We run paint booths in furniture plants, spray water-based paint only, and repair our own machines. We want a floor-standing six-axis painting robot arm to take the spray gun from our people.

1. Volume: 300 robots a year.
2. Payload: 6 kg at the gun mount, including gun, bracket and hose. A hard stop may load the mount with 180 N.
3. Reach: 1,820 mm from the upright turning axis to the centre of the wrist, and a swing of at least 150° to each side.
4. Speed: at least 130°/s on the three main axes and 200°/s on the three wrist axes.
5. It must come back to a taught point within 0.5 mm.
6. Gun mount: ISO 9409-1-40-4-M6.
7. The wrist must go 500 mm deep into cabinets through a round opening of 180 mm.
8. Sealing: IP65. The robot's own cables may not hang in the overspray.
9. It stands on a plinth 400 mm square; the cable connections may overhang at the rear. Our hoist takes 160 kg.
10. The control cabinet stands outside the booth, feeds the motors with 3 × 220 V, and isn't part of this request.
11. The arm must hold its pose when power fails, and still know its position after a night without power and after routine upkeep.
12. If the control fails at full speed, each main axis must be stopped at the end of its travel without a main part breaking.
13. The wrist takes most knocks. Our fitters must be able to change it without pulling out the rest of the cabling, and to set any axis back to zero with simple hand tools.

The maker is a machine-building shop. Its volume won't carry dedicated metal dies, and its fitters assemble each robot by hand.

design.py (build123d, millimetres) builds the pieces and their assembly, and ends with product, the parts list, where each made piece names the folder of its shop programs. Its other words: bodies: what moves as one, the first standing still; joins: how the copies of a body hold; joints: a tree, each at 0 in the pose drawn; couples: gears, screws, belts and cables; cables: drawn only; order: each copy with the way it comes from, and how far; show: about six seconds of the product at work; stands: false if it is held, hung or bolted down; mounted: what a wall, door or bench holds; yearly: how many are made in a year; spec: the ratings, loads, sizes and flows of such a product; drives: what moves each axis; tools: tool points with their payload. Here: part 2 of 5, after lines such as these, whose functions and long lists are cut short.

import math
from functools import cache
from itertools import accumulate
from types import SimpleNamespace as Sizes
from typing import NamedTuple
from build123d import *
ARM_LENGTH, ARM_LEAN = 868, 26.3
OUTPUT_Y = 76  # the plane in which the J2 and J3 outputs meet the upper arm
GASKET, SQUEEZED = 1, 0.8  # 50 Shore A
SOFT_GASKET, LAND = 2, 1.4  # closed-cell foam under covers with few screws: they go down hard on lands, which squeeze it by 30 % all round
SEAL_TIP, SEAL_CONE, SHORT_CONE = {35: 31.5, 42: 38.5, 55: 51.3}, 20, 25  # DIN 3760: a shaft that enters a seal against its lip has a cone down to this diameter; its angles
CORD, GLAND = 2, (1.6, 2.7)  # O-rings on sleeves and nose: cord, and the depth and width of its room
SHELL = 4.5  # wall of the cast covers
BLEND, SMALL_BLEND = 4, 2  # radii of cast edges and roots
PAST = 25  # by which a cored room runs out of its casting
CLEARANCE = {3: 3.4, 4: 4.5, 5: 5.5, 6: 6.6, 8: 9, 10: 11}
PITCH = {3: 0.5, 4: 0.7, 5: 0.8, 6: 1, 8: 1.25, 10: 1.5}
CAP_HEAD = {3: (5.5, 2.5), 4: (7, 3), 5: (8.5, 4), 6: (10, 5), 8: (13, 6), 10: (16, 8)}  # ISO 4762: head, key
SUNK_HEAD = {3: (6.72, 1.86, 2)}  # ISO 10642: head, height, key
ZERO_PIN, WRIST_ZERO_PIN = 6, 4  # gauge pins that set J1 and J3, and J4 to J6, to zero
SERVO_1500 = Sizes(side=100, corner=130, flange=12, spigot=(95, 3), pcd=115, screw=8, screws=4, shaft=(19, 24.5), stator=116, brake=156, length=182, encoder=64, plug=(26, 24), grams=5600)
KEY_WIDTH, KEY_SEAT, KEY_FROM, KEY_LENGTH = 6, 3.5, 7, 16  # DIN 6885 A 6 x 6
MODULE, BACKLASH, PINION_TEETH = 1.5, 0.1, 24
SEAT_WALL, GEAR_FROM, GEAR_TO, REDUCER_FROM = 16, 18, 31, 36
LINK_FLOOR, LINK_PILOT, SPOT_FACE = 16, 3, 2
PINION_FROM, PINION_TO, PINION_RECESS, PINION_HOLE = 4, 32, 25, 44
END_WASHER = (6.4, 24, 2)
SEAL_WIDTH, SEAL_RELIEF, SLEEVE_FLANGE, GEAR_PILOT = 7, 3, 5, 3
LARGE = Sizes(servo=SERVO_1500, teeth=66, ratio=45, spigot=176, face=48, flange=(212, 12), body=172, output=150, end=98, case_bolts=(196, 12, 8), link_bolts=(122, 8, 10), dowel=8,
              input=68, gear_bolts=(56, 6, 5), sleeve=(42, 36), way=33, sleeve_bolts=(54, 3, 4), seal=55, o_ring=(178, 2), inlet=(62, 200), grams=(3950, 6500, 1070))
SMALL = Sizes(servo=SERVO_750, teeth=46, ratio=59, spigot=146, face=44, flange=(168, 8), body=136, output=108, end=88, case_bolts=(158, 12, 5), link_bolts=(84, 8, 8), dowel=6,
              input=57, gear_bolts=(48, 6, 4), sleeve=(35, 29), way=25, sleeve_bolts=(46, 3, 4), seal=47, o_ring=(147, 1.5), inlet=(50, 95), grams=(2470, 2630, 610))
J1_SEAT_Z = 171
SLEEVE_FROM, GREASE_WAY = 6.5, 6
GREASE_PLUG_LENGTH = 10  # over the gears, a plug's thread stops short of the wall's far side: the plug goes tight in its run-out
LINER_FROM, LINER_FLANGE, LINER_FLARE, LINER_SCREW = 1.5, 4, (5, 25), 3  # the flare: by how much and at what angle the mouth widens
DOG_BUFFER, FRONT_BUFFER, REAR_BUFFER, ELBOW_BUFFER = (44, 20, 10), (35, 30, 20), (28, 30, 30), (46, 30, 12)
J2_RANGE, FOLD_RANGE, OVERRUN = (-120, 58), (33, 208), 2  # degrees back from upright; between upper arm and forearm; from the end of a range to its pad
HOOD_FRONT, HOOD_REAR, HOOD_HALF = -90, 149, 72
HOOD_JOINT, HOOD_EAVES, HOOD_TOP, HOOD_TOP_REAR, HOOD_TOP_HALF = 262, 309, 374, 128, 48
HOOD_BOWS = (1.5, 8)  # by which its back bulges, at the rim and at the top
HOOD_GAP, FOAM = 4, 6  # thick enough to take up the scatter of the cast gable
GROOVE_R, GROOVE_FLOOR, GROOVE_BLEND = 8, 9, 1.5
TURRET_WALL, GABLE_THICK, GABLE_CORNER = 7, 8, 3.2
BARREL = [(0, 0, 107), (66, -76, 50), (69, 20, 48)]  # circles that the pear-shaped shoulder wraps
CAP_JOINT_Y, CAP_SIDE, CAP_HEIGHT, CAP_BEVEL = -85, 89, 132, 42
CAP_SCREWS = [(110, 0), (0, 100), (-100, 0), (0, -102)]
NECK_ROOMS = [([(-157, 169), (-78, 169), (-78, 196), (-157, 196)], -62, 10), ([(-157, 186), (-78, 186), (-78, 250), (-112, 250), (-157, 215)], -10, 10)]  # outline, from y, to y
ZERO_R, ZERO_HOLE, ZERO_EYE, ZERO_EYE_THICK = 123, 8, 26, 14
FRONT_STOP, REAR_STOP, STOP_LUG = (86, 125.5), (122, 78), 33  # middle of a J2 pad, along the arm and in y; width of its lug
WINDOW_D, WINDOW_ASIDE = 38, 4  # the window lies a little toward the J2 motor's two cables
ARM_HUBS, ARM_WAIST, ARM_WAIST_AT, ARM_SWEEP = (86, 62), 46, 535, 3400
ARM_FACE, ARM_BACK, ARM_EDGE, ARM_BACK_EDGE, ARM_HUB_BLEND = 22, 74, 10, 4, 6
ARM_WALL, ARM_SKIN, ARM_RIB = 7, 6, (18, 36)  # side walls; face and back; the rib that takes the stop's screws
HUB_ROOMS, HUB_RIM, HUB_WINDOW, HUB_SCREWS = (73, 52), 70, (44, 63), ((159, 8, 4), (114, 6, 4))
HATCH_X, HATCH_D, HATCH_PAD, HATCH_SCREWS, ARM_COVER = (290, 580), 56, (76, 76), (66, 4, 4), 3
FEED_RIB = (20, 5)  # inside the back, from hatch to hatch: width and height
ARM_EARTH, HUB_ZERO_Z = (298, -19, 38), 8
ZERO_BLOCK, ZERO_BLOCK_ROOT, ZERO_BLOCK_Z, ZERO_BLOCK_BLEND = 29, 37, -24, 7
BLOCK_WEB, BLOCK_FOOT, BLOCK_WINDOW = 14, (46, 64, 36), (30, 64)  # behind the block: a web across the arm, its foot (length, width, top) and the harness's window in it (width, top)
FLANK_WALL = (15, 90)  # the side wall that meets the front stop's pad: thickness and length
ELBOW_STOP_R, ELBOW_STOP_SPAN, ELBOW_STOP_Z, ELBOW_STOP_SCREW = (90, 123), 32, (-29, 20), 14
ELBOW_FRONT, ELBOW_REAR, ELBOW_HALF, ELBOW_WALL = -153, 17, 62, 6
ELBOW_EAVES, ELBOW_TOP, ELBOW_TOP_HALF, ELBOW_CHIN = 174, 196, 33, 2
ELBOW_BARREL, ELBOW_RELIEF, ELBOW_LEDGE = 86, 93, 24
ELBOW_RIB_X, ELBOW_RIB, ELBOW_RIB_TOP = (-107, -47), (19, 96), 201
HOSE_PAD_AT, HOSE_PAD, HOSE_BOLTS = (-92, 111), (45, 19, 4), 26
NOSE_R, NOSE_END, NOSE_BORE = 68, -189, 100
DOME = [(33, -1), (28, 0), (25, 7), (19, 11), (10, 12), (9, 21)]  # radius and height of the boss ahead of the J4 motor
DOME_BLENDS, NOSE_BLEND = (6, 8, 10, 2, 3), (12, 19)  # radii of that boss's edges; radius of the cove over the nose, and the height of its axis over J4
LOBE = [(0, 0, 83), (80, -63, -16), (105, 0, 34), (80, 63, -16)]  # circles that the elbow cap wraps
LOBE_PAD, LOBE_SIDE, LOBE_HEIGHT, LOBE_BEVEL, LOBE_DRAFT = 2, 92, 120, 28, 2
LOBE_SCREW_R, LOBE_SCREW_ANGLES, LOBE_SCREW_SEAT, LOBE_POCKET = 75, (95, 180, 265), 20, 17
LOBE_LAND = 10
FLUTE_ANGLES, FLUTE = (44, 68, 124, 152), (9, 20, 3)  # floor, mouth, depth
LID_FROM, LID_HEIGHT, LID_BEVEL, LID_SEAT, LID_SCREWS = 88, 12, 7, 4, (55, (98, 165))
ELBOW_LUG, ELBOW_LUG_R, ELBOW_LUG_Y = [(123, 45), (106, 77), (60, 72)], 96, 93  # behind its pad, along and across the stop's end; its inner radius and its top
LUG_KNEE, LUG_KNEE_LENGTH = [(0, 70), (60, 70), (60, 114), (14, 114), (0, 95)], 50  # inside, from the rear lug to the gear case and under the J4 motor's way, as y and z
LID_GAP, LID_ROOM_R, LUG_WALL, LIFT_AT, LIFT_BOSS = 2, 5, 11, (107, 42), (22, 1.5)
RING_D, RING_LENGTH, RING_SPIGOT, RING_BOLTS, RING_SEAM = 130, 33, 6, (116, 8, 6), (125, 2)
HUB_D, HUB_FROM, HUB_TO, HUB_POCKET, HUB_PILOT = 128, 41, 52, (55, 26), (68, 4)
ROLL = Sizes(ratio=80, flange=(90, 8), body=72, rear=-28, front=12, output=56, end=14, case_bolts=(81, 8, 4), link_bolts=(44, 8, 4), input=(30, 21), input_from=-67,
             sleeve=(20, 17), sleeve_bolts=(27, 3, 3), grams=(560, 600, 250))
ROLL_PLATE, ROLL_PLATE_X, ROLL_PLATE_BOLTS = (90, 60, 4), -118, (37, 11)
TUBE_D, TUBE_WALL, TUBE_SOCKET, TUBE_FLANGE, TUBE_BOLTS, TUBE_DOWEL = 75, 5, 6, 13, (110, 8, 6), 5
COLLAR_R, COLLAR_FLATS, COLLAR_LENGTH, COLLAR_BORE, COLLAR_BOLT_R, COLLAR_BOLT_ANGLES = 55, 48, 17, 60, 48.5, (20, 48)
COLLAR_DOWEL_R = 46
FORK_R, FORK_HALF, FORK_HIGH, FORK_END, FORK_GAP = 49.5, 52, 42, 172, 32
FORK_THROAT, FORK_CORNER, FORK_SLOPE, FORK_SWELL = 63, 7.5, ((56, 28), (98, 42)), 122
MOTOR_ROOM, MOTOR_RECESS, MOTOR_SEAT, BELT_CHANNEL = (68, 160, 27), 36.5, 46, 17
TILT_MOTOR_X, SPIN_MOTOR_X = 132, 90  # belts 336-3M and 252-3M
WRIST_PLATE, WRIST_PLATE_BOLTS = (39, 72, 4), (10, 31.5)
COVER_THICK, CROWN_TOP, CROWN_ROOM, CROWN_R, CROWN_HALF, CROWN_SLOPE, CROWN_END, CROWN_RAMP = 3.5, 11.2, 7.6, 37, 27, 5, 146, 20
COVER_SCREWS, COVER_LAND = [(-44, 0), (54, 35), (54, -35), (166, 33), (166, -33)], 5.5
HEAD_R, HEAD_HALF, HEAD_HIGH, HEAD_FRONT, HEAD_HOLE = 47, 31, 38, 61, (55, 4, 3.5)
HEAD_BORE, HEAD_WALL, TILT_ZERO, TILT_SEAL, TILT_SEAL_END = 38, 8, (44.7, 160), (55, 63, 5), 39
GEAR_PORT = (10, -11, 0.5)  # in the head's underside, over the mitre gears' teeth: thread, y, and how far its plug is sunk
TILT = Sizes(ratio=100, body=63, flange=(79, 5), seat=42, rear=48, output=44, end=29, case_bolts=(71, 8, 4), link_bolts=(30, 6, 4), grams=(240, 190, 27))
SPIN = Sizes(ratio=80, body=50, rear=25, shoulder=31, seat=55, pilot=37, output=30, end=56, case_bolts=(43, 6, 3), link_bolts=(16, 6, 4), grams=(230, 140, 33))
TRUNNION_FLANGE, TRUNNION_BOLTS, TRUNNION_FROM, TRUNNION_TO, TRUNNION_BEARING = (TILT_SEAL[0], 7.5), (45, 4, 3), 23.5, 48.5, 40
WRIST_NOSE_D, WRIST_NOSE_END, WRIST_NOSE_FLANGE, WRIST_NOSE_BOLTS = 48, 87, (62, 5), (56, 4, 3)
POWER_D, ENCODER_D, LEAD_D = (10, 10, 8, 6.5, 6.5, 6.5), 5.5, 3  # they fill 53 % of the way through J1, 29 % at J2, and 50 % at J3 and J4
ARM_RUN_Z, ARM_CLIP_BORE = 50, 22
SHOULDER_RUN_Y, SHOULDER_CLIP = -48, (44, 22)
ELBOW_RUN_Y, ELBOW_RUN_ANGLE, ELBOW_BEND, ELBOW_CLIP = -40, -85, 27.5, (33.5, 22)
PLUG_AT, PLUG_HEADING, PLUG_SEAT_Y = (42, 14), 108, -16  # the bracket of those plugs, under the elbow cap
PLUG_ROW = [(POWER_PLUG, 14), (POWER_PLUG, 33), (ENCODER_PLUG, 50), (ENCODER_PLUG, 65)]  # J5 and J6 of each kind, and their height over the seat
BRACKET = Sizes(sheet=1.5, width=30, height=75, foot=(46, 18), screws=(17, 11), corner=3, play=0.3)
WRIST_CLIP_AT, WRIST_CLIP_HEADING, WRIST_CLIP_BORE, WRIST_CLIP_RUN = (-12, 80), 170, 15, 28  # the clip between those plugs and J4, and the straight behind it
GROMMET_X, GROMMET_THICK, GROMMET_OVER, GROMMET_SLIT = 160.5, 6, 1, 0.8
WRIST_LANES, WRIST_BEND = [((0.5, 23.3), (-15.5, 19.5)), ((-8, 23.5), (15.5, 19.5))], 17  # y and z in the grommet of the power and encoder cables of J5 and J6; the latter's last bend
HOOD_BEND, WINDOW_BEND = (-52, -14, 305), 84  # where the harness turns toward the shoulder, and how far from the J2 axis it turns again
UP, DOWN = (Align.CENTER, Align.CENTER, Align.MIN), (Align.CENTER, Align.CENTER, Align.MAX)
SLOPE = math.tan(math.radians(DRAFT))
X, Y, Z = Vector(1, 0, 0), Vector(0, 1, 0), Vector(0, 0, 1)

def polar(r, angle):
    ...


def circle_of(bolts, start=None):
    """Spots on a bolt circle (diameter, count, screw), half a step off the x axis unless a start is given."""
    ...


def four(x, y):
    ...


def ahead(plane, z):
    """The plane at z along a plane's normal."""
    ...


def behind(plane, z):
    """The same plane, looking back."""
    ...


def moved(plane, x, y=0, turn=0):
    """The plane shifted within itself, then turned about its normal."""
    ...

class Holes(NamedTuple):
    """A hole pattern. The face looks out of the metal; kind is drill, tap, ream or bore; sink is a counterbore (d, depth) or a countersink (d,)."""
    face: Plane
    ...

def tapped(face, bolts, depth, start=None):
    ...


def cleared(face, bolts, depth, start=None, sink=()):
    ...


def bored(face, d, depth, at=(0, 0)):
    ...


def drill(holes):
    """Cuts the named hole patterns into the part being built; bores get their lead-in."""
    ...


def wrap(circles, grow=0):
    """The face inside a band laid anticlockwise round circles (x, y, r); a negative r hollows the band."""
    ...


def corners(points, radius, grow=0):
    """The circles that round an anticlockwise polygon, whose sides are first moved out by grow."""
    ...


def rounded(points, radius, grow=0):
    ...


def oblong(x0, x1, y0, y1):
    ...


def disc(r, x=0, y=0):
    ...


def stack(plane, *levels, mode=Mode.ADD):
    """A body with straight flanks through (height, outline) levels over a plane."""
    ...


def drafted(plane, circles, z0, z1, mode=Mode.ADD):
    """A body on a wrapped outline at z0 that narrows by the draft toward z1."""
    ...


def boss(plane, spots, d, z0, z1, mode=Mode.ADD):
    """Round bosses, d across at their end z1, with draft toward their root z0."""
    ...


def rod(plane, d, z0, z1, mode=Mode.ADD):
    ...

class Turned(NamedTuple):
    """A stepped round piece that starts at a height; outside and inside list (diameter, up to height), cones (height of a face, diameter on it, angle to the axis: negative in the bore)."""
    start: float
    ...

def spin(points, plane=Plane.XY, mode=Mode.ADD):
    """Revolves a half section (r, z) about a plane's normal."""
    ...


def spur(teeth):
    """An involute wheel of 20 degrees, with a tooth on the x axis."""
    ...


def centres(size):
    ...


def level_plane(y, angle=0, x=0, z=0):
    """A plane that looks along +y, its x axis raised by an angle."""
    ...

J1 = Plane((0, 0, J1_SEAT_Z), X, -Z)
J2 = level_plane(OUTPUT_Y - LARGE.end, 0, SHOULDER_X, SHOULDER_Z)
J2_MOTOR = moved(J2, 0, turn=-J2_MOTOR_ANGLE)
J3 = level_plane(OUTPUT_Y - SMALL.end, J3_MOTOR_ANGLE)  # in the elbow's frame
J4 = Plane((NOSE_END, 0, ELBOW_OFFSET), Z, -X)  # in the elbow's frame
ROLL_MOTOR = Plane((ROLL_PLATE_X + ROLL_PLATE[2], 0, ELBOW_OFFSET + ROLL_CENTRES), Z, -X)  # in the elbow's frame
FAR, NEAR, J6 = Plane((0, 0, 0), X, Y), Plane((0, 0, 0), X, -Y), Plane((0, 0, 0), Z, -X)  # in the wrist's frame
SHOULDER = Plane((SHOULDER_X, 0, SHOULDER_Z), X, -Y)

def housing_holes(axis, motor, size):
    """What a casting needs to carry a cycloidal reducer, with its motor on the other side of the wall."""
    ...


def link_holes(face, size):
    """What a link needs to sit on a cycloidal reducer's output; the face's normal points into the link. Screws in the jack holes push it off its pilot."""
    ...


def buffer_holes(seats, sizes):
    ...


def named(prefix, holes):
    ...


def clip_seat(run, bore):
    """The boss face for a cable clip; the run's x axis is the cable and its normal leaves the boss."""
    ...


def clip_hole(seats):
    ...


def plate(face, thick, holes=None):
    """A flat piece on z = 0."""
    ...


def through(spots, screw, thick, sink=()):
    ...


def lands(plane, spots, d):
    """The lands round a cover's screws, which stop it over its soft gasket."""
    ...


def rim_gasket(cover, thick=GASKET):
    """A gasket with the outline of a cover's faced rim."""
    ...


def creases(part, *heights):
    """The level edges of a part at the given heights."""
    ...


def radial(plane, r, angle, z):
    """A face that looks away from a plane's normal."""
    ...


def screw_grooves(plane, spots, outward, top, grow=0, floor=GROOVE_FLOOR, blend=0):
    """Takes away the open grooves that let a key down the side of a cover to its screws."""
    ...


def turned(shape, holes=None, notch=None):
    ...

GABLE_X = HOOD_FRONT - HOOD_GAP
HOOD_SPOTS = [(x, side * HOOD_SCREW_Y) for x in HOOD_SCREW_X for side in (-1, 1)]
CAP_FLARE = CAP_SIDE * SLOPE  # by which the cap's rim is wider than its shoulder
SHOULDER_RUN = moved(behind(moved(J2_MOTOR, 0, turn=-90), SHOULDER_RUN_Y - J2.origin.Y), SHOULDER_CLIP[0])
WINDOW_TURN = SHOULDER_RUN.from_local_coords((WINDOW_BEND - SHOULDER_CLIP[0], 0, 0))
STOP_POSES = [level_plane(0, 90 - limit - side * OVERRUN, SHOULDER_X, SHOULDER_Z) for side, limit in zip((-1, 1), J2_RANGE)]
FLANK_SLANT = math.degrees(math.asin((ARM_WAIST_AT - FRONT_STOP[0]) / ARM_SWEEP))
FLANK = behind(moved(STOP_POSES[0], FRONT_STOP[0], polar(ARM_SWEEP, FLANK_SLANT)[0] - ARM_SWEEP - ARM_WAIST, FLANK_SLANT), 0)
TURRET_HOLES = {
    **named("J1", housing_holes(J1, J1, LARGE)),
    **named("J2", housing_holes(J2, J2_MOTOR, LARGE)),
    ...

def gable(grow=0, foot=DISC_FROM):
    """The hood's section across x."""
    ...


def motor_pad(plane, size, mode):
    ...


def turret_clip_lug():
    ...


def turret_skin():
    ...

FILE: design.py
@cache
def turret_rooms():
    with BuildPart() as box:
        outline = corners(oblong(GABLE_X - 1, HOOD_REAR, -HOOD_HALF, HOOD_HALF), 8, -TURRET_WALL)
        drafted(Plane.XY, outline, HOOD_JOINT + PAST, J1_SEAT_Z - 2)
        boss(Plane.XY, HOOD_SPOTS, 13, J1_SEAT_Z - 4, HOOD_JOINT, Mode.SUBTRACT)
        motor_pad(J1, LARGE, Mode.SUBTRACT)
        add(turret_clip_lug(), mode=Mode.SUBTRACT)
        for outline, y0, y1 in NECK_ROOMS:
            extrude(Plane((0, y1, 0), X, -Y) * rounded(outline, 6), y1 - y0)
    with BuildPart() as barrel:
        floor = -J2.origin.Y - 2
        stack(SHOULDER, (floor, wrap(BARREL, CAP_FLARE - TURRET_WALL - 1.5)), (PAST - CAP_JOINT_Y, wrap(BARREL, CAP_FLARE - TURRET_WALL + 0.5)))
        boss(J2_MOTOR, [(centres(LARGE), 0)], LARGE.servo.corner + 3, CAP_JOINT_Y - PAST - J2.origin.Y, 2)
        boss(SHOULDER, CAP_SCREWS, 15, floor - 1, -CAP_JOINT_Y, Mode.SUBTRACT)
        motor_pad(J2_MOTOR, LARGE, Mode.SUBTRACT)
        boss(clip_seat(SHOULDER_RUN, SHOULDER_CLIP[1]), [(0, 0)], 14, -18, 0, Mode.SUBTRACT)
        rod(Plane(Vector(HOOD_BEND) - Y * WINDOW_ASIDE, z_dir=WINDOW_TURN - Vector(HOOD_BEND)), WINDOW_D, 35, 95)
    return box.part, barrel.part


@cache
def make_turret():
    with BuildPart() as turret:
        add(turret_skin())
        for room in turret_rooms():
            add(room, mode=Mode.SUBTRACT)
        drill(TURRET_HOLES)
    return turret.part


HOOD_RIM = HOOD_JOINT + SQUEEZED
HOOD_HOLES = {"screws": Holes(behind(Plane.XY, 0), HOOD_SPOTS, CLEARANCE[5], GROOVE_FLOOR)}


def hood_plan(rear, half, bow, grow=0):
    front, rear, half = HOOD_FRONT - PAST - grow, rear + grow, half + grow
    with BuildSketch(mode=Mode.PRIVATE) as plan:
        with BuildLine():
            Polyline((rear, half), (front, half), (front, -half), (rear, -half))
            ThreePointArc((rear, -half), (rear + bow, 0), (rear, half))
        make_face()
        fillet(plan.vertices(), BLEND if grow else BLEND + SMALL_BLEND)
    return plan.face()


@cache
def hood_shell():
    eaves, top, (low, high) = HOOD_EAVES - HOOD_RIM, HOOD_TOP - HOOD_RIM, HOOD_BOWS
    outward = [math.copysign(90, y) for _, y in HOOD_SPOTS]
    with BuildPart() as room:
        stack(Plane.XY, (-1, hood_plan(HOOD_REAR, HOOD_HALF, low, -SHELL)), (eaves - 1, hood_plan(HOOD_REAR, HOOD_HALF, low, -SHELL - eaves * SLOPE)),
              (top - SHELL, hood_plan(HOOD_TOP_REAR, HOOD_TOP_HALF, high, 1.5 - SHELL)))
        screw_grooves(Plane.XY, HOOD_SPOTS, outward, top, SHELL - 0.5, -2)
    with BuildPart() as hood:
        stack(Plane.XY, (0, hood_plan(HOOD_REAR, HOOD_HALF, low)), (eaves, hood_plan(HOOD_REAR - eaves * SLOPE, HOOD_HALF - eaves * SLOPE, low)), (top, hood_plan(HOOD_TOP_REAR, HOOD_TOP_HALF, high)))
        fillet(creases(hood.part, top), 4)
        screw_grooves(Plane.XY, HOOD_SPOTS, outward, top, blend=GROOVE_BLEND)
        add(room.part, mode=Mode.SUBTRACT)
        split(bisect_by=Plane.YZ.offset(HOOD_FRONT))
    return hood.part


@cache
def make_hood():
    with BuildPart() as hood:
        add(hood_shell())
        drill(HOOD_HOLES)
    return hood.part


@cache
def make_hood_gasket():
    return rim_gasket(make_hood())


@cache
def make_hood_seal():
    arch = gable(-0.5, HOOD_RIM - 20) - gable(-0.5 - 2 * FOAM, HOOD_RIM - 40)
    return plate(split(arch, Plane.XZ.offset(-HOOD_JOINT), Keep.BOTTOM).face(), FOAM)


CAP_HOLES = {"screws": Holes(behind(Plane.XY, 0), [(x, -y) for x, y in CAP_SCREWS], CLEARANCE[5], GROOVE_FLOOR)}


@cache
def shoulder_cap_shell():
    outward = [math.degrees(math.atan2(y, x)) for x, y in CAP_SCREWS]
    with BuildPart() as room:
        stack(Plane.XY, (-1, wrap(BARREL, CAP_FLARE - SHELL)), (CAP_SIDE - 2, wrap(BARREL, -SHELL)), (CAP_HEIGHT - SHELL, wrap(BARREL, -CAP_BEVEL - 2)))
        screw_grooves(Plane.XY, CAP_SCREWS, outward, CAP_HEIGHT, SHELL - 0.5, -2)
    with BuildPart() as cap:
        stack(Plane.XY, (0, wrap(BARREL, CAP_FLARE)), (CAP_SIDE, wrap(BARREL)), (CAP_HEIGHT, wrap(BARREL, -CAP_BEVEL)))
        fillet(creases(cap.part, CAP_SIDE, CAP_HEIGHT), 4)
        screw_grooves(Plane.XY, CAP_SCREWS, outward, CAP_HEIGHT, blend=GROOVE_BLEND)
        add(room.part, mode=Mode.SUBTRACT)
    return cap.part


@cache
def make_shoulder_cap():
    with BuildPart() as cap:
        add(shoulder_cap_shell())
        drill(CAP_HOLES)
    return cap.part


@cache
def make_shoulder_gasket():
    return rim_gasket(make_shoulder_cap())


# ================================================================ upper arm
ARM_OUTLINE = [(0, 0, ARM_HUBS[0]), (ARM_WAIST_AT, -ARM_WAIST - ARM_SWEEP, -ARM_SWEEP), (ARM_LENGTH, 0, ARM_HUBS[1]), (ARM_WAIST_AT, ARM_WAIST + ARM_SWEEP, -ARM_SWEEP)]
ARM_TOP = moved(Plane.XY, ARM_LENGTH, turn=180)
ARM_ENDS = [Plane.XY, ARM_TOP]
ARM_PARTING = ARM_BACK - ARM_BACK_EDGE
ARM_RUNS = [Plane((x, 0, ARM_RUN_Z), X, Z) for x in HATCH_X]
ARM_EARTH_SEAT = Plane(ARM_EARTH, Y, Z)
HUB_SEATS, HATCH_SEATS = [ahead(end, HUB_RIM) for end in ARM_ENDS], [Plane((x, 0, HATCH_PAD[1]), X, Z) for x in HATCH_X]
STOP_MIDDLE = sum(ELBOW_STOP_R) / 2
STOP_SPOTS = [(STOP_MIDDLE - 1, side * ELBOW_STOP_SCREW) for side in (-1, 1)]
ARM_HOLES = {
    **named("J2", link_holes(Plane.XY, LARGE)),
    **named("J3", link_holes(ARM_TOP, SMALL)),
    **{f"{joint} cover screws": tapped(seat, bolts, 10) for joint, seat, bolts in zip(("J2", "J3"), HUB_SEATS, HUB_SCREWS)},
    **{f"hatch {k + 1} screws": tapped(seat, HATCH_SCREWS, HATCH_PAD[1] - ARM_BACK + ARM_SKIN) for k, seat in enumerate(HATCH_SEATS)},
    "clip screws": clip_hole([clip_seat(run, ARM_CLIP_BORE) for run in ARM_RUNS]),
    "earth screw": Holes(ARM_EARTH_SEAT, [(0, 0)], 5, 9, "tap"),
    "zero hole": Holes(behind(Plane.XY, ZERO_BLOCK_Z), [(ZERO_R, 0)], ZERO_HOLE, 20, "ream"),
    "J3 zero hole": Holes(radial(ARM_TOP, ARM_HUBS[1] - 1.5, 180, HUB_ZERO_Z), [(0, 0)], ZERO_PIN, 11, "ream"),
    "stop screws": Holes(behind(ARM_TOP, ELBOW_STOP_Z[1]), STOP_SPOTS, 8, ARM_RIB[1] - ELBOW_STOP_Z[1], "tap"),
}


@cache
def arm_skin():
    with BuildPart() as arm:
        drafted(Plane.XY, ARM_OUTLINE, ARM_PARTING, ARM_FACE)
        drafted(Plane.XY, ARM_OUTLINE, ARM_PARTING, ARM_BACK)
        fillet(creases(arm.part, ARM_FACE), ARM_EDGE)
        fillet(creases(arm.part, ARM_BACK), ARM_BACK_EDGE - 0.5)
        block = corners(oblong(*(k * ZERO_BLOCK / 2 for k in (-1, 1, -1, 1))), 2)
        stack(moved(Plane.XY, ZERO_R), (ZERO_BLOCK_Z, wrap(block)), (ARM_FACE + 1, wrap(block, (ZERO_BLOCK_ROOT - ZERO_BLOCK) / 2)))
        fillet([e for e in creases(arm.part, ARM_FACE) if (e.center() - X * ZERO_R).length < 1.5 * ZERO_BLOCK], ZERO_BLOCK_BLEND)
        for end, r in zip(ARM_ENDS, ARM_HUBS):
            boss(end, [(0, 0)], 2 * (r - 2.2), ARM_FACE + ARM_EDGE + 1, -LINK_PILOT)
            fillet(arm.edges(Select.NEW), ARM_HUB_BLEND)
        drafted(ARM_TOP, corners(oblong(ELBOW_STOP_R[0] - 2, ELBOW_STOP_R[1], -36, 36), 5), ARM_FACE + 1, ELBOW_STOP_Z[1])
        boss(Plane.XY, [(x, 0) for x in HATCH_X], HATCH_PAD[0], ARM_BACK - 1, HATCH_PAD[1])
    return arm.part


def block_web(floor, ceiling):
    length, width, top = BLOCK_FOOT
    across = Plane((ZERO_R, 0, 0), Y, X)
    with BuildPart() as web:
        with BuildSketch(Plane((ZERO_R, 0, (floor + ceiling) / 2), X, Y)):
            Rectangle(BLOCK_WEB + 4 * BLEND, ceiling - floor + 2)
            with GridLocations(BLOCK_WEB + length, 0, 2, 1):
                RectangleRounded(length, ceiling - floor + 0.4, BLEND + 1, mode=Mode.SUBTRACT)
        extrude(amount=ARM_HUBS[0], both=True)
        foot = corners(oblong(ZERO_R - length / 2, ZERO_R + length / 2, -width / 2, width / 2), 10)
        stack(Plane.XY, (floor - 1, wrap(foot, top - floor)), (top, wrap(foot)))
        extrude(across * rounded(oblong(-BLOCK_WINDOW[0] / 2, BLOCK_WINDOW[0] / 2, top + 1, BLOCK_WINDOW[1]), 12), length / 2, both=True, mode=Mode.SUBTRACT)
    return web.part


def flank_wall(floor, ceiling):
    """The thick side wall between the hub's bulkhead and the block's, which leads the blow of the front stop into both of them and into both skins."""
    (thick, length), struck = FLANK_WALL, STOP_POSES[0].to_local_coords(FLANK.origin)
    flank = moved(Plane.XY, struck.X, struck.Y, FLANK_SLANT)
    with BuildPart() as wall:
        with BuildSketch(Plane(flank.from_local_coords((ZERO_R - FRONT_STOP[0], thick, (floor + ceiling) / 2)), flank.y_dir, flank.x_dir)):
            Rectangle(2 * (thick - BLEND), ceiling - floor + 2)
            RectangleRounded(length, ceiling - floor + 0.4, BLEND + 1, align=(Align.MIN, Align.CENTER), mode=Mode.SUBTRACT)
        extrude(amount=-length)
    return wall.part


def feed_rib(ceiling):
    """The low rib through which the hatches' rims draw metal as they freeze."""
    width, height = FEED_RIB
    inset = HATCH_D / 2 + height + 2
    outline = corners(oblong(HATCH_X[0] + inset, HATCH_X[1] - inset, -width / 2, width / 2), BLEND)
    with BuildPart() as rib:
        stack(Plane.XY, (ceiling - height, wrap(outline)), (ceiling + 1, wrap(outline, height + 1)))
    return rib.part


@cache
def arm_room():
    """The arm is a closed box. A bulkhead with a window for the harness parts it from each hub's room; two round hatches lead to the clips and carry the core.
    A third bulkhead stands behind the block, and leads the blow of the rear stop into both skins and both side walls: the block's root has 63 MPa under the drive's peak
    and 156 MPa in an overrun at full speed (25 kN), against 165 MPa yield in T6."""
    floor, ceiling = ARM_FACE + ARM_SKIN, ARM_BACK - ARM_SKIN
    with BuildPart() as room:
        stack(Plane.XY, (floor, wrap(ARM_OUTLINE, -ARM_WALL - (ceiling - floor) * SLOPE)), (ceiling, wrap(ARM_OUTLINE, -ARM_WALL)))
        fillet(creases(room.part, floor, ceiling), BLEND)
        add(flank_wall(floor, ceiling), mode=Mode.SUBTRACT)
        for end, r, inside in zip(ARM_ENDS, ARM_HUBS, HUB_ROOMS):
            rod(end, 2 * (r - 2), 0, ARM_BACK, Mode.SUBTRACT)
            rod(end, 2 * (r + 8), HUB_WINDOW[1], ARM_BACK, Mode.SUBTRACT)
            window = rounded(oblong(-HUB_WINDOW[0] / 2, HUB_WINDOW[0] / 2, floor + 1, HUB_WINDOW[1] - 1), 8)
            extrude(Plane(end.origin, end.y_dir, end.x_dir) * window, r + 1)
            boss(end, [(0, 0)], 2 * (inside - 1), ARM_BACK + PAST, LINK_FLOOR + SPOT_FACE)
        boss(Plane.XY, [(x, 0) for x in HATCH_X], HATCH_D, ARM_BACK + PAST, ceiling - 1)
        add(feed_rib(ceiling), mode=Mode.SUBTRACT)
        rib = corners(oblong(STOP_SPOTS[0][0] - ARM_RIB[0] / 2, STOP_SPOTS[0][0] + ARM_RIB[0] / 2, -ARM_HUBS[0], ARM_HUBS[0]), 2)
        stack(ARM_TOP, (floor - 1, wrap(rib, 1)), (ARM_RIB[1], wrap(rib)), mode=Mode.SUBTRACT)
        add(block_web(floor, ceiling), mode=Mode.SUBTRACT)
        for run in ARM_RUNS:
            boss(clip_seat(run, ARM_CLIP_BORE), [(0, 0)], 14, -12, 0, Mode.SUBTRACT)
        boss(ARM_EARTH_SEAT, [(0, 0)], 14, floor - 1 - ARM_EARTH[2], 0, Mode.SUBTRACT)
    return room.part


@cache
def make_upper_arm():
    with BuildPart() as arm:
        add(arm_skin())
        add(arm_room(), mode=Mode.SUBTRACT)
        for seat, r in zip(HUB_SEATS, ARM_HUBS):
            rod(seat, 2 * (r + 2), 0, PAST, Mode.SUBTRACT)
        drill(ARM_HOLES)
    return arm.part


def round_cover(r, bolts, thick, opening=0):
    """A cover, or with an opening its gasket, which keeps 2 of rubber inside the screw holes."""
    spots = circle_of(bolts)
    with BuildSketch() as sheet:
        Circle(r)
        if opening:
            Circle(min(opening, (bolts[0] - CLEARANCE[bolts[2]]) / 2 - 2), mode=Mode.SUBTRACT)
    return plate(sheet.face(), thick, {"screws": through(spots, bolts[2], thick)})


@cache
def make_arm_cover():
    return round_cover(ARM_HUBS[0] - 0.5, HUB_SCREWS[0], ARM_COVER)


@cache
def make_arm_gasket():
    return round_cover(ARM_HUBS[0] - 0.5, HUB_SCREWS[0], GASKET, HUB_ROOMS[0])


@cache
def make_arm_top_cover():
    return round_cover(ARM_HUBS[1] + 0.5, HUB_SCREWS[1], ARM_COVER)


@cache
def make_arm_top_gasket():
    return round_cover(ARM_HUBS[1] - 0.5, HUB_SCREWS[1], GASKET, HUB_ROOMS[1])


@cache
def make_hatch_cover():
    return round_cover(HATCH_PAD[0] / 2 + 0.5, HATCH_SCREWS, ARM_COVER)


@cache
def make_hatch_gasket():
    return round_cover(HATCH_PAD[0] / 2, HATCH_SCREWS, GASKET, HATCH_D / 2)


STOP_HEIGHT = ELBOW_STOP_Z[1] - ELBOW_STOP_Z[0]
STOP_ENDS = [Plane((*polar(STOP_MIDDLE, side * ELBOW_STOP_SPAN), ELBOW_BUFFER[0] / 2 + 0.5), Z, (*polar(1, side * (ELBOW_STOP_SPAN + 90)), 0)) for side in (-1, 1)]
STOP_HOLES = {
    "screws": Holes(behind(Plane.XY, 0), STOP_SPOTS, CLEARANCE[8], STOP_HEIGHT, sink=(14, 12)),
    **buffer_holes(STOP_ENDS, [ELBOW_BUFFER] * 2),
}


@cache
def make_elbow_stop():
    with BuildPart() as block:
        with BuildSketch():
            with BuildLine():
                arcs = [CenterArc((0, 0), r, -ELBOW_STOP_SPAN, 2 * ELBOW_STOP_SPAN) for r in ELBOW_STOP_R]
                for end in (0, 1):
                    Line(arcs[0] @ end, arcs[1] @ end)
            make_face()
        extrude(amount=STOP_HEIGHT, dir=Z)
        fillet(block.edges().filter_by(Axis.Z), 1.5)
        drill(STOP_HOLES)
    return block.part


# ================================================================ elbow
ELBOW_SIDE = Plane((0, 0, 0), X, -Y)
LOBE_FACE = behind(J3, -J3.origin.Y - ELBOW_HALF - LOBE_PAD)
LOBE_SPOTS = [polar(LOBE_SCREW_R, a) for a in LOBE_SCREW_ANGLES]
LID_FACE = Plane((ELBOW_REAR, 0, 0), Y, X)

LID_SPOTS = [(side * LID_SCREWS[0], z) for z in LID_SCREWS[1] for side in (-1, 1)]
ELBOW_SECTION = [(-ELBOW_HALF, LID_FROM), (ELBOW_HALF, LID_FROM), (ELBOW_HALF, ELBOW_EAVES), (ELBOW_TOP_HALF, ELBOW_TOP), (-ELBOW_TOP_HALF, ELBOW_TOP), (-ELBOW_HALF, ELBOW_EAVES)]
ROLL_PADS = behind(ROLL_MOTOR, ROLL_PLATE[2])
ROLL_PLATE_SPOTS = four(*ROLL_PLATE_BOLTS[::-1])
ELBOW_RUN = moved(ELBOW_SIDE.offset(-ELBOW_RUN_Y), *polar(ELBOW_CLIP[0], ELBOW_RUN_ANGLE), ELBOW_RUN_ANGLE)
DOME_AXIS = Plane((ELBOW_FRONT, 0, ROLL_MOTOR.origin.Z), Z, -X)
HOSE_FACE = moved(ELBOW_SIDE.offset(ELBOW_HALF + HOSE_PAD[2]), *HOSE_PAD_AT)
WRIST_RUN = moved(ELBOW_SIDE.offset(-ELBOW_RUN_Y), *WRIST_CLIP_AT, WRIST_CLIP_HEADING)
PLUG_SEAT = moved(ELBOW_SIDE.offset(-PLUG_SEAT_Y), *PLUG_AT, PLUG_HEADING)
BRACKET_SPOTS = [(BRACKET.screws[1], side * BRACKET.screws[0]) for side in (-1, 1)]
# The ends of the elbow stop as they meet their lugs, folded and stretched; side 1 has its lug toward +y
LUG_POSES = [(level_plane(0, 180 + limit - side * (OVERRUN + ELBOW_STOP_SPAN)), side) for side, limit in zip((1, -1), FOLD_RANGE)]
LIFT_FACE = moved(ahead(LUG_POSES[0][0], ELBOW_LUG_Y + LIFT_BOSS[1]), *LIFT_AT)
LUG_ROOF = Vector(*ELBOW_LUG[0]).dot(Vector(*polar(1, 270 - FOLD_RANGE[1] - OVERRUN - ELBOW_STOP_SPAN)))  # how high the rear lug stands over the J3 axis
ELBOW_HOLES = {
    **named("J3", housing_holes(J3, J3, SMALL)),
    "O-ring recess": bored(J4, NOSE_BORE + 2 * GLAND[1], GLAND[0]),
    "nose bore": bored(ahead(J4, -GLAND[0]), NOSE_BORE, ELBOW_FRONT + ELBOW_WALL - NOSE_END),
    "ring screws": tapped(J4, RING_BOLTS, 14),
    "dome hole": Holes(ahead(DOME_AXIS, DOME[-1][1]), [(0, 0)], 6, 10, "tap"),
    "cap screws": Holes(LOBE_FACE, LOBE_SPOTS, 5, 12, "tap"),
    "hose pad": Holes(HOSE_FACE, [(-HOSE_BOLTS / 2, 0), (HOSE_BOLTS / 2, 0)], 5, 10, "tap"),
    "lid screws": Holes(LID_FACE, LID_SPOTS, 4, 9, "tap"),
    "plate screws": Holes(ROLL_PADS, ROLL_PLATE_SPOTS, 5, 12, "tap"),
    "clip screw": clip_hole([clip_seat(ELBOW_RUN, ELBOW_CLIP[1])]),
    "plug clip screw": clip_hole([clip_seat(WRIST_RUN, WRIST_CLIP_BORE)]),
    "bracket screws": Holes(PLUG_SEAT, BRACKET_SPOTS, 4, 9, "tap"),
    "lifting eye": Holes(LIFT_FACE, [(0, 0)], 10, 20, "tap"),
    "zero hole": Holes(Plane((0, OUTPUT_Y + HUB_ZERO_Z, LUG_ROOF), X, Z), [(0, 0)], ZERO_PIN, LUG_ROOF - ELBOW_LUG_R + 0.2, "ream"),
}


def elbow_profile(rear):
    """The side view: barrel, rear face, roof, front face and chin."""
    throat = math.sqrt((ELBOW_BARREL + 9) ** 2 - (rear + 8) ** 2)
    return [(0, 0, ELBOW_BARREL), (rear + 8, throat, -8), (rear - 9, ELBOW_TOP - 9, 9), (ELBOW_FRONT + 9, ELBOW_TOP - 9, 9), (ELBOW_FRONT + 10, ELBOW_CHIN + 5, 10)]


def elbow_roof(grow):
    """Keeps what lies under the bevelled roof."""
    eaves, top = Vector(*ELBOW_SECTION[2]), Vector(*ELBOW_SECTION[3])
    low, high = eaves + (eaves - top), top + (top - eaves) * 0.5
    extrude(Plane((NOSE_END, 0, 0), Y, X) * rounded([(-low.X, -ELBOW_TOP), (low.X, -ELBOW_TOP), (low.X, low.Y), (high.X, high.Y), (-high.X, high.Y), (-low.X, low.Y)], 1, grow), -2 * NOSE_END, mode=Mode.INTERSECT)


def elbow_relief(grow):
    """Takes away the room on the arm's side in which the reducer sits and the stop block swings."""
    floor, far = J3.origin.Y + SMALL.face - 2 - grow, 2 * ELBOW_FRONT
    swing = [(0, 0, ELBOW_RELIEF), (-math.sqrt((ELBOW_RELIEF + 11) ** 2 - (ELBOW_LEDGE + 10) ** 2), ELBOW_LEDGE + 10, -10), (far, ELBOW_LEDGE - 5, 5), (far, far / 2, 5), (-far / 2, far / 2, 5), (-far / 2, 0, 5)]
    stack(ELBOW_SIDE, (-floor, wrap(swing, grow)), (-ELBOW_HALF - 1, wrap(swing, grow + (ELBOW_HALF - floor) * SLOPE)), mode=Mode.SUBTRACT)


def elbow_rib(x):
    """A mounting rib across the roof, with draft toward both ends."""
    r, end = ELBOW_RIB[0] / 2, (ELBOW_RIB[1] - ELBOW_RIB[0]) / 2
    section = corners(oblong(x - r, x + r, ELBOW_EAVES, ELBOW_RIB_TOP), 2.5)
    with BuildPart() as rib:
        stack(ELBOW_SIDE, *[(y, wrap(section, -abs(y) * SLOPE)) for y in (-end - r, 0, end + r)])
        extrude(wrap([(x, -end, r + 0.2), (x, end, r + 0.2)]), 2 * ELBOW_TOP, mode=Mode.INTERSECT)
    return rib.part


def lug_outline(side, grow=0):
    """A J3 stop lug, from the face that the pad meets."""
    face = ELBOW_BUFFER[2] - (ELBOW_LUG_Y - PAST) * SLOPE
    return corners([(u, side * v) for u, v in [(ELBOW_LUG_R - 12, face), (ELBOW_STOP_R[1], face), *ELBOW_LUG]][::side], 3, grow)


def elbow_lugs():
    floor = J3.origin.Y + SMALL.face - 4
    with BuildPart() as lugs:
        for pose, side in LUG_POSES:
            drafted(pose, lug_outline(side, -floor * SLOPE), floor, ELBOW_LUG_Y)
        boss(LIFT_FACE, [(0, 0)], LIFT_BOSS[0], -2 * LIFT_BOSS[1], 0)
        boss(LUG_POSES[0][0], [(0, 0)], 2 * (ELBOW_LUG_R - 1.2), ELBOW_LUG_Y + 1, floor - 1, Mode.SUBTRACT)
    return lugs.part


def elbow_dome():
    with BuildPart() as dome:
        spin([(0, -2), (DOME[0][0], -2), *DOME, (0, DOME[-1][1])])
        for (_, z), radius in zip(DOME[1:], DOME_BLENDS):
            fillet(creases(dome.part, z), radius)
    return DOME_AXIS * dome.part


def nose_blend():
    """The cove between the top of the nose and the housing's front; it fades toward the sides."""
    (radius, lift), root = NOSE_BLEND, NOSE_END - ELBOW_FRONT - 0.5
    with BuildPart() as cove:
        with BuildSketch(Plane.XZ):
            with Locations((NOSE_R - lift - 0.5, root)):
                Rectangle(2 * radius, 2 * radius)
                with Locations((radius, radius)):
                    Circle(radius, mode=Mode.SUBTRACT)
        revolve(axis=Axis.Z)
    return moved(J4, lift, turn=180) * cove.part


@cache
def elbow_skin():
    profile = elbow_profile(ELBOW_REAR + 9)
    with BuildPart() as skin:
        stack(ELBOW_SIDE, (-ELBOW_HALF, wrap(profile)), (0, wrap(profile, ELBOW_HALF * SLOPE)), (ELBOW_HALF, wrap(profile)))
        elbow_roof(0)
        fillet([e for e in skin.edges() if min(abs(v.Y) for v in e.vertices()) > ELBOW_TOP_HALF / 2], BLEND)
        elbow_relief(0)
        add(elbow_lugs())
        extrude(LID_FACE * rounded(oblong(-2 * ELBOW_HALF, ELBOW_HALF + LID_GAP, LID_FROM - 1, 2 * ELBOW_TOP), LID_ROOM_R), 2 * PAST, mode=Mode.SUBTRACT)
        rod(J3, SMALL.flange[0] + 2, SMALL.face - 3, SMALL.face)
        length = NOSE_END - ELBOW_FRONT
        spin([(0, 0), (NOSE_R - 1, 0), (NOSE_R, -1), (NOSE_R, length + 4), (NOSE_R - 3, length - 8), (ELBOW_HALF - 3, length - 22), (0, length - 22)], J4)
        add([elbow_dome(), nose_blend()])
        for x in ELBOW_RIB_X:
            add(elbow_rib(x))
            fillet(skin.edges(Select.NEW), SMALL_BLEND)
        end = (HOSE_PAD[0] - HOSE_PAD[1]) / 2
        pad = [(-end, 0, HOSE_PAD[1] / 2), (end, 0, HOSE_PAD[1] / 2)]
        stack(HOSE_FACE, (-HOSE_PAD[2] - 1, wrap(pad, 1)), (0, wrap(pad)))
        fillet(skin.edges(Select.NEW), SMALL_BLEND)
        stack(LOBE_FACE, (-LOBE_PAD - BLEND, wrap(LOBE, LOBE_DRAFT - 0.15)), (0, wrap(LOBE, LOBE_DRAFT - 0.3)))
        fillet(skin.edges(Select.NEW), LOBE_PAD - 0.2)
    return skin.part


@cache
def elbow_rooms():
    inside = ELBOW_HALF - ELBOW_WALL
    with BuildPart() as room:
        extrude(ELBOW_SIDE * wrap(elbow_profile(ELBOW_REAR), -ELBOW_WALL), inside, both=True)
        elbow_roof(-ELBOW_WALL)
        extrude(LID_FACE.offset(PAST) * rounded(ELBOW_SECTION, 3, -ELBOW_WALL - 0.2), -PAST - 20)
        elbow_relief(ELBOW_WALL)
        extrude(LOBE_FACE.offset(PAST) * wrap(LOBE, LOBE_DRAFT - SHELL), -PAST - LOBE_PAD - ELBOW_WALL - 1)
        rod(J4, NOSE_BORE - 6, NOSE_END - ELBOW_FRONT - ELBOW_WALL - 2, PAST)
        extrude(ahead(J3, 2) * wrap([(0, 0, ELBOW_BARREL - 2), (centres(SMALL), 0, SMALL.servo.corner / 2)]), SMALL.face - 5, mode=Mode.SUBTRACT)
        motor_pad(J3, SMALL, Mode.SUBTRACT)
        boss(LOBE_FACE, LOBE_SPOTS, 14, LOBE_FACE.origin.Y - J3.origin.Y - 3, 0, Mode.SUBTRACT)
        boss(LID_FACE, LID_SPOTS, 12, -16, 0, Mode.SUBTRACT)
        boss(ROLL_PADS, ROLL_PLATE_SPOTS, 13, ELBOW_FRONT + 2 - ROLL_PLATE_X, 0, Mode.SUBTRACT)
        boss(HOSE_FACE, ELBOW_HOLES["hose pad"].spots, 13, -8, -19, Mode.SUBTRACT)
        for name, d in (("clip screw", 14), ("plug clip screw", 11), ("bracket screws", 12)):
            seat = ELBOW_HOLES[name].face
            boss(seat, ELBOW_HOLES[name].spots, d, seat.origin.Y - J3.origin.Y - 4, 0, Mode.SUBTRACT)
        drafted(LUG_POSES[1][0], lug_outline(-1, 6), ELBOW_HALF - 1, ELBOW_HALF - LUG_WALL, Mode.SUBTRACT)
        drafted(LID_FACE, corners(LUG_KNEE, BLEND), 0, -LUG_KNEE_LENGTH, Mode.SUBTRACT)
    return room.part,


@cache
def make_elbow_housing():
    with BuildPart() as housing:
        add(elbow_skin())
        add(elbow_rooms()[0], mode=Mode.SUBTRACT)
        drill(ELBOW_HOLES)
    return housing.part


LOBE_HOLES = {"screws": Holes(Plane.XY.offset(LOBE_SIDE), LOBE_SPOTS, CLEARANCE[5], LOBE_SIDE + LAND, sink=(10, LOBE_SIDE - LOBE_SCREW_SEAT))}


@cache
def elbow_cap_shell():
    with BuildPart() as room:
        stack(Plane.XY, (-1, wrap(LOBE, LOBE_DRAFT - SHELL)), (LOBE_SIDE - 5, wrap(LOBE, -SHELL)), (LOBE_HEIGHT - SHELL - 1, wrap(LOBE, -LOBE_BEVEL - 3)))
        boss(Plane.XY, LOBE_SPOTS, 17, LOBE_HEIGHT, -2, Mode.SUBTRACT)
    with BuildPart() as cap:
        stack(Plane.XY, (0, wrap(LOBE, LOBE_DRAFT)), (LOBE_SIDE, wrap(LOBE)), (LOBE_HEIGHT, wrap(LOBE, -LOBE_BEVEL)))
        fillet(creases(cap.part, LOBE_SIDE, LOBE_HEIGHT), 2)
        add(room.part, mode=Mode.SUBTRACT)
        bevel = Plane((LOBE[0][2], 0, LOBE_SIDE), Y, (-LOBE_BEVEL, 0, LOBE_HEIGHT - LOBE_SIDE))
        floor, mouth, depth = FLUTE
        flute = Face(Wire.make_polygon([(-floor / 2, depth), (-mouth + floor / 2, -depth), (mouth - floor / 2, -depth), (floor / 2, depth)]))
        for angle in [side * a for a in FLUTE_ANGLES for side in (-1, 1)]:
            extrude((bevel.offset(-8) * flute).rotate(Axis.Z, angle), 56, dir=bevel.z_dir.rotate(Axis.Z, angle), mode=Mode.SUBTRACT)
        for spot, angle in zip(LOBE_SPOTS, LOBE_SCREW_ANGLES):
            pocket = [(0, 0, LOBE_POCKET / 2 - 2), (20, 0, LOBE_POCKET / 2 + 3)]
            stack(moved(Plane.XY, *spot, angle), (LOBE_SIDE, wrap(pocket)), (LOBE_HEIGHT, wrap(pocket, 1.5)), mode=Mode.SUBTRACT)
    return cap.part


@cache
def make_elbow_cap():
    with BuildPart() as cap:
        add(elbow_cap_shell())
        lands(level(-LAND), LOBE_SPOTS, LOBE_LAND)
        drill(LOBE_HOLES)
    return cap.part


@cache
def make_elbow_gasket():
    return rim_gasket(make_elbow_cap(), SOFT_GASKET)


def bracket_foot():
    wide, long = BRACKET.foot
    return rounded(oblong(2 * BRACKET.screws[1] - long, long, -wide / 2, wide / 2), BRACKET.corner)


@cache
def make_plug_bracket():
    """An angle of sheet: its foot lies on z = 0, and the wrist's four plugs snap into the windows of its web, along x."""
    t, long = BRACKET.sheet, BRACKET.foot[1]
    with BuildPart() as bracket:
        with BuildSketch(Plane.XZ):
            with BuildLine():
                FilletPolyline((0, BRACKET.height), (0, t / 2), (long, t / 2), radius=1.5 * t)
                offset(amount=t / 2, kind=Kind.INTERSECTION)
            make_face()
            Rectangle(2 * long, 2 * BRACKET.height, mode=Mode.INTERSECT)
        extrude(amount=BRACKET.width / 2, both=True)
        fillet(bracket.edges().filter_by(Axis.X).group_by(Axis.Z)[-1], BRACKET.corner)
        extrude(bracket_foot(), t, dir=Z)
        with BuildSketch(Plane.YZ):
            for (width, height, _), z in PLUG_ROW:
                with Locations((0, z)):
                    Rectangle(width + BRACKET.play, height + BRACKET.play)
        extrude(amount=t, both=True, mode=Mode.SUBTRACT)
        drill({"screws": through(BRACKET_SPOTS, 4, t)})
    return bracket.part


LID_HOLES = {"screws": Holes(behind(Plane.XY, 0), [(x, -y) for x, y in LID_SPOTS], CLEARANCE[4], LID_SEAT)}


@cache
def lid_shell():
    plan = lambda grow: rounded(ELBOW_SECTION, 4, grow)
    with BuildPart() as room:
        stack(Plane.XY, (-1, plan(-ELBOW_WALL - 1)), (LID_HEIGHT - SHELL, plan(-ELBOW_WALL - 5)))
        boss(Plane.XY, LID_SPOTS, 18, LID_HEIGHT, -2, Mode.SUBTRACT)
    with BuildPart() as lid:
        stack(Plane.XY, (0, plan(0)), (LID_HEIGHT - LID_BEVEL, plan(-0.2)), (LID_HEIGHT, plan(-LID_BEVEL)))
        add(room.part, mode=Mode.SUBTRACT)
        for x, y in LID_SPOTS:
            notch = [(0, 0, 5.5), (15, 0, 5.5)]
            stack(moved(Plane.XY, x, y, 0 if x > 0 else 180), (LID_SEAT, wrap(notch)), (LID_HEIGHT + 1, wrap(notch, 0.4)), mode=Mode.SUBTRACT)
    return lid.part


@cache
def make_elbow_lid():
    with BuildPart() as lid:
        add(lid_shell())
        drill(LID_HOLES)
    return lid.part


@cache
def make_lid_gasket():
    return rim_gasket(make_elbow_lid())


# ================================================================ fork, covers and head
FORK_REAR = Plane((FORK_END, 0, 0), Y, X)
COLLAR_SPOTS = [spot for a in COLLAR_BOLT_ANGLES for spot in four(*polar(COLLAR_BOLT_R, a))]
WRIST_PLATE_SPOTS = four(*WRIST_PLATE_BOLTS)


def cheek_holes(side, motor_x):
    return {
        "flange seat": bored(ahead(side, FORK_HALF), TILT.flange[0] + 1, FORK_HALF - TILT.seat),
        "pilot": bored(ahead(side, TILT.seat), TILT.body, TILT.seat - FORK_GAP),
        "flange screws": tapped(ahead(side, TILT.seat), TILT.case_bolts, TILT.seat - FORK_GAP),
        "plate screws": Holes(moved(ahead(side, MOTOR_SEAT), motor_x), WRIST_PLATE_SPOTS, 4, 9, "tap"),
        "cover screws": Holes(ahead(side, FORK_HALF), COVER_SCREWS, 3, 7, "tap"),
    }


FORK_HOLES = {
    **named("far", cheek_holes(FAR, TILT_MOTOR_X)),
    **named("near", cheek_holes(NEAR, SPIN_MOTOR_X)),
    "collar pilot": bored(FORK_REAR, HUB_PILOT[0], HUB_PILOT[1] + 1),
    "cable way": bored(ahead(FORK_REAR, -HUB_PILOT[1] - 1), COLLAR_BORE, 15),
    "collar screws": Holes(FORK_REAR, COLLAR_SPOTS, 5, FORK_END - MOTOR_ROOM[1], "tap"),
    "dowel": Holes(FORK_REAR, [(COLLAR_DOWEL_R, 0)], TUBE_DOWEL, 7, "ream"),
    "zero hole": Holes(ahead(FAR, FORK_HALF), [polar(*TILT_ZERO)], WRIST_ZERO_PIN, FORK_HALF - FORK_GAP, "ream"),
}


def keyhole(r, half, end, corner):
    """A circle at the pivot with a band that runs back from it."""
    waist = math.sqrt((r + 12.3) ** 2 - (half + 12) ** 2)
    return [(0, 0, r), (waist, -half - 12, -12), (end - corner, corner - half, corner), (end - corner, half - corner, corner), (waist, half + 12, -12)]


FORK_OUTLINE = keyhole(FORK_R, FORK_HIGH, FORK_END, 1.5)
FORK_SLOT = corners(oblong(-2 * FORK_R, FORK_THROAT, -FORK_GAP, FORK_GAP), FORK_CORNER)
FORK_ROOM = corners(oblong(*MOTOR_ROOM[:2], -MOTOR_ROOM[2], MOTOR_ROOM[2]), FORK_CORNER)
FORK_RECESS = corners([(0, -BELT_CHANNEL), (MOTOR_ROOM[0], -BELT_CHANNEL), (MOTOR_ROOM[0], -MOTOR_RECESS), (MOTOR_ROOM[1], -MOTOR_RECESS),
                       (MOTOR_ROOM[1], MOTOR_RECESS), (MOTOR_ROOM[0], MOTOR_RECESS), (MOTOR_ROOM[0], BELT_CHANNEL), (0, BELT_CHANNEL)], 4.5)


@cache
def fork_skin():
    with BuildPart() as swell:
        spin([(0, FORK_SWELL - FORK_END), (FORK_HIGH - 1, FORK_SWELL - FORK_END), (COLLAR_R - 1, 0), (0, 0)], FORK_REAR)
        Box(2 * FORK_END, 2 * FORK_HALF - 4, 2 * COLLAR_FLATS, mode=Mode.INTERSECT)
    with BuildPart() as skin:
        extrude(NEAR * wrap(FORK_OUTLINE), FORK_HALF, both=True)
        add(swell.part)
        (x0, z0), (x1, z1) = FORK_SLOPE
        mouth = FORK_GAP + FORK_HIGH * SLOPE
        for side in (-1, 1):
            scoop = Face(Wire.make_polygon([(x0, y, side * z) for y, z in ((-FORK_GAP, z0), (FORK_GAP, z0), (mouth, z0 + FORK_HIGH), (-mouth, z0 + FORK_HIGH))]))
            extrude(scoop, 2 * (x1 - x0), dir=Vector(x1 - x0, 0, side * (z1 - z0)).normalized(), mode=Mode.SUBTRACT)
    return skin.part


@cache
def make_fork():
    with BuildPart() as fork:
        add(fork_skin())
        extrude(NEAR * wrap(FORK_ROOM), FORK_HALF, both=True, mode=Mode.SUBTRACT)
        extrude(wrap(FORK_SLOT), 2 * FORK_R, both=True, mode=Mode.SUBTRACT)
        for side in (FAR, NEAR):
            extrude(ahead(side, MOTOR_SEAT) * wrap(FORK_RECESS), FORK_HALF - MOTOR_SEAT, mode=Mode.SUBTRACT)
        drill(FORK_HOLES)
    return fork.part


@cache
def make_wrist_grommet():
    """A tight plug in the fork's cable way. It grips the four cables, so that the twist of J4 doesn't reach their plugs; they are laid in through its slits before it is pressed in."""
    with BuildSketch() as sheet:
        Circle((COLLAR_BORE + GROMMET_OVER) / 2)
        for k, lanes in enumerate(WRIST_LANES):
            for (y, z), d in zip(lanes, (POWER_D[4 + k], ENCODER_D)):
                with Locations(Pos(y, z) * Rot(0, 0, math.degrees(math.atan2(z, y)))):
                    Circle(d / 2, mode=Mode.SUBTRACT)
                    Rectangle(COLLAR_BORE / 2, GROMMET_SLIT, align=(Align.MIN, Align.CENTER), mode=Mode.SUBTRACT)
    return plate(sheet.face(), GROMMET_THICK)


COVER_OUTLINE = keyhole(FORK_R - 0.7, FORK_HIGH - 0.7, FORK_END - 0.7, 3)
COVER_HOLES = {"screws": Holes(Plane.XY.offset(COVER_THICK), COVER_SCREWS, CLEARANCE[3], COVER_THICK + LAND, sink=(SUNK_HEAD[3][0],))}


@cache
def wrist_cover_shell():
    crown = lambda inset, end: wrap(keyhole(CROWN_R - inset, CROWN_HALF - inset, end, 12))
    with BuildPart() as cover:
        stack(Plane.XY, (0, wrap(COVER_OUTLINE)), (COVER_THICK - 1, wrap(COVER_OUTLINE, -0.1)), (COVER_THICK, wrap(COVER_OUTLINE, -1.1)))
        stack(Plane.XY, (COVER_THICK, crown(0, CROWN_END + CROWN_RAMP)), (CROWN_TOP, crown(CROWN_SLOPE, CROWN_END)))
        fillet(creases(cover.part, CROWN_TOP), 3)
        fillet(cover.faces().filter_by(Plane.XY).sort_by(Axis.Z)[1].inner_wires()[0].edges(), BLEND)
        stack(Plane.XY, (-1, crown(4, CROWN_END + 13)), (CROWN_ROOM, crown(CROWN_SLOPE + 4, CROWN_END + 1)), mode=Mode.SUBTRACT)
    return cover.part


@cache
def make_wrist_cover():
    with BuildPart() as cover:
        add(wrist_cover_shell())
        lands(level(-LAND), COVER_SCREWS, COVER_LAND)
        drill(COVER_HOLES)
    return cover.part


@cache
def make_wrist_gasket():
    with BuildSketch() as sheet:
        add(wrap(COVER_OUTLINE))
        add(wrap(FORK_RECESS), mode=Mode.SUBTRACT)
        Circle(TILT.flange[0] / 2, mode=Mode.SUBTRACT)
    return plate(sheet.face(), SOFT_GASKET, {"lands": Holes(level(SOFT_GASKET), COVER_SCREWS, COVER_LAND, SOFT_GASKET)})


HEAD_OUTLINE = [(0, 0, HEAD_R), (-math.sqrt((HEAD_R + 11) ** 2 - (HEAD_HIGH + 10.5) ** 2), HEAD_HIGH + 10.5, -10.5), (2 - HEAD_FRONT, HEAD_HIGH - 2, 2),
                (2 - HEAD_FRONT, 2 - HEAD_HIGH, 2), (-math.sqrt((HEAD_R + 11) ** 2 - (HEAD_HIGH + 10.5) ** 2), -HEAD_HIGH - 10.5, -10.5)]
HEAD_FLOOR = TILT.end - HEAD_WALL
PORT_FACE = Plane((0, GEAR_PORT[1], -HEAD_R), X, -Z)
HEAD_HOLES = {
    "trunnion bore": bored(ahead(NEAR, HEAD_HALF), HEAD_BORE, HEAD_HALF + HEAD_FLOOR),
    "trunnion screws": tapped(ahead(NEAR, HEAD_HALF), TRUNNION_BOLTS, 8),
    "side hole": Holes(ahead(NEAR, HEAD_HALF), [(-HEAD_HOLE[0], 0)], *HEAD_HOLE[1:]),
    "zero hole": Holes(ahead(FAR, HEAD_HALF), [polar(*TILT_ZERO)], WRIST_ZERO_PIN, 6, "ream"),
    "output pilot": bored(ahead(FAR, HEAD_HALF), TILT.output, HEAD_HALF - TILT.end),
    "output screws": cleared(ahead(FAR, TILT.end), TILT.link_bolts, HEAD_WALL),
    "reducer bore": bored(ahead(J6, HEAD_FRONT), SPIN.body, HEAD_FRONT - SPIN.rear + 1),
    "gear way": bored(ahead(J6, SPIN.rear - 1), 30, 13),
    "nose screws": tapped(ahead(J6, HEAD_FRONT), WRIST_NOSE_BOLTS, 9),
    # Backlash and tooth contact of the mitre gears are checked, and the teeth greased, through this port.
    "port way": Holes(PORT_FACE, [(0, 0)], GEAR_PORT[0] - PITCH[GEAR_PORT[0]], HEAD_R - HEAD_BORE / 2 + 1),
    "port": Holes(PORT_FACE, [(0, 0)], GEAR_PORT[0], GEAR_PORT[2] + GREASE_PLUG_LENGTH, "tap"),
}


@cache
def make_head():
    with BuildPart() as head:
        extrude(NEAR * wrap(HEAD_OUTLINE), HEAD_HALF, both=True)
        drill(HEAD_HOLES)
    return head.part


# ================================================================ gears and sleeves of J1 to J3
PINION_BORE, PINION_HUB, KEYWAY_TO = SERVO_1500.shaft[0], 30, 12.3
PINION = Turned(PINION_FROM, [(PINION_HUB, GEAR_FROM - 1), (MODULE * (PINION_TEETH + 2), PINION_TO)], [(PINION_BORE, PINION_RECESS), (END_WASHER[1] + 1.5, PINION_TO)])


def cut_teeth(teeth, z0, z1):
    extrude(Plane.XY.offset(z0) * (disc(MODULE * teeth) - spur(teeth)), z1 - z0, mode=Mode.SUBTRACT)


@cache
def make_pinion():
    with BuildPart() as pinion:
        spin(PINION._replace(outside=[PINION.outside[0], (PINION.outside[1][0] + 0.01, PINION_TO)]).points())
        cut_teeth(PINION_TEETH, PINION_FROM, PINION_TO)
        with Locations((KEYWAY_TO / 2, 0, PINION_FROM)):
            Box(KEYWAY_TO, KEY_WIDTH, PINION_RECESS - PINION_FROM, align=UP, mode=Mode.SUBTRACT)
    return pinion.part


@cache
def make_end_washer():
    return plate(disc(END_WASHER[1] / 2) - disc(END_WASHER[0] / 2), END_WASHER[2])


def gear_blank(size):
    return Turned(GEAR_FROM, [(MODULE * (size.teeth + 2) + 0.01, GEAR_TO)], [(size.sleeve[0] + 2, GEAR_TO - GEAR_PILOT), (size.input, GEAR_TO)])


def gear_holes(size):
    screw = size.gear_bolts[2]
    return {"screws": cleared(behind(Plane.XY, GEAR_FROM), size.gear_bolts, GEAR_TO - GEAR_FROM, sink=(CAP_HEAD[screw][0] + 1, screw + 0.5))}


def centre_gear(size):
    with BuildPart() as gear:
        spin(gear_blank(size).points())
        cut_teeth(size.teeth, GEAR_FROM, GEAR_TO)
        drill(gear_holes(size))
    return gear.part


@cache
def make_large_centre_gear():
    return centre_gear(LARGE)


@cache
def make_small_centre_gear():
    return centre_gear(SMALL)


def sleeve(size, start, seat, thick, cones=()):
    """A cable sleeve with its screwed flange, and the flange's holes."""
    shape = Turned(start, [(size.sleeve[0] - 0.1, seat), (size.sleeve_bolts[0] + 2 * size.sleeve_bolts[2] + 1.5, seat + thick)], [(size.sleeve[1], seat + thick)], cones)
    return shape, {"screws": cleared(Plane.XY.offset(seat + thick), size.sleeve_bolts, thick)}


def lined_sleeve(size):
    """The steel sleeve that shuts a gear case, with the cone that opens its seal, and the acetal liner that keeps the cables off sleeve and casting. The liner's flange clears the heads of the sleeve's screws."""
    shape, holes = sleeve(size, SLEEVE_FROM, size.end + LINK_FLOOR, SLEEVE_FLANGE, [(SLEEVE_FROM, SEAL_TIP[size.sleeve[0]], SEAL_CONE)])
    seat, bolts = shape.outside[-1][1], (*size.sleeve_bolts[:2], LINER_SCREW)
    top, head = seat + LINER_FLANGE, CAP_HEAD[size.sleeve_bolts[2]][0]
    liner = Turned(LINER_FROM, [(size.sleeve[1] - 0.1, seat), (bolts[0] + 2 * head, top)], [(size.way, top)], [(top, size.way + LINER_FLARE[0], -LINER_FLARE[1])])
    liner_holes = {"screws": cleared(Plane.XY.offset(top), bolts, LINER_FLANGE, 0), "head rooms": Holes(Plane.XY.offset(top), circle_of(bolts), head + 1, LINER_FLANGE)}
    return (shape, {**holes, "liner screws": tapped(Plane.XY.offset(seat), bolts, SLEEVE_FLANGE, 0)}), (liner, liner_holes)


(LARGE_SLEEVE, LARGE_LINER), (SMALL_SLEEVE, SMALL_LINER) = lined_sleeve(LARGE), lined_sleeve(SMALL)
ROLL_SLEEVE = sleeve(ROLL, ROLL.input_from - 3, HUB_POCKET[1], 3)


@cache
def make_large_sleeve():
    return turned(*LARGE_SLEEVE)


@cache
def make_small_sleeve():
    return turned(*SMALL_SLEEVE)


@cache
def make_large_liner():
    return turned(*LARGE_LINER)


@cache
def make_small_liner():
    return turned(*SMALL_LINER)


@cache
def make_roll_sleeve():
    return turned(*ROLL_SLEEVE)
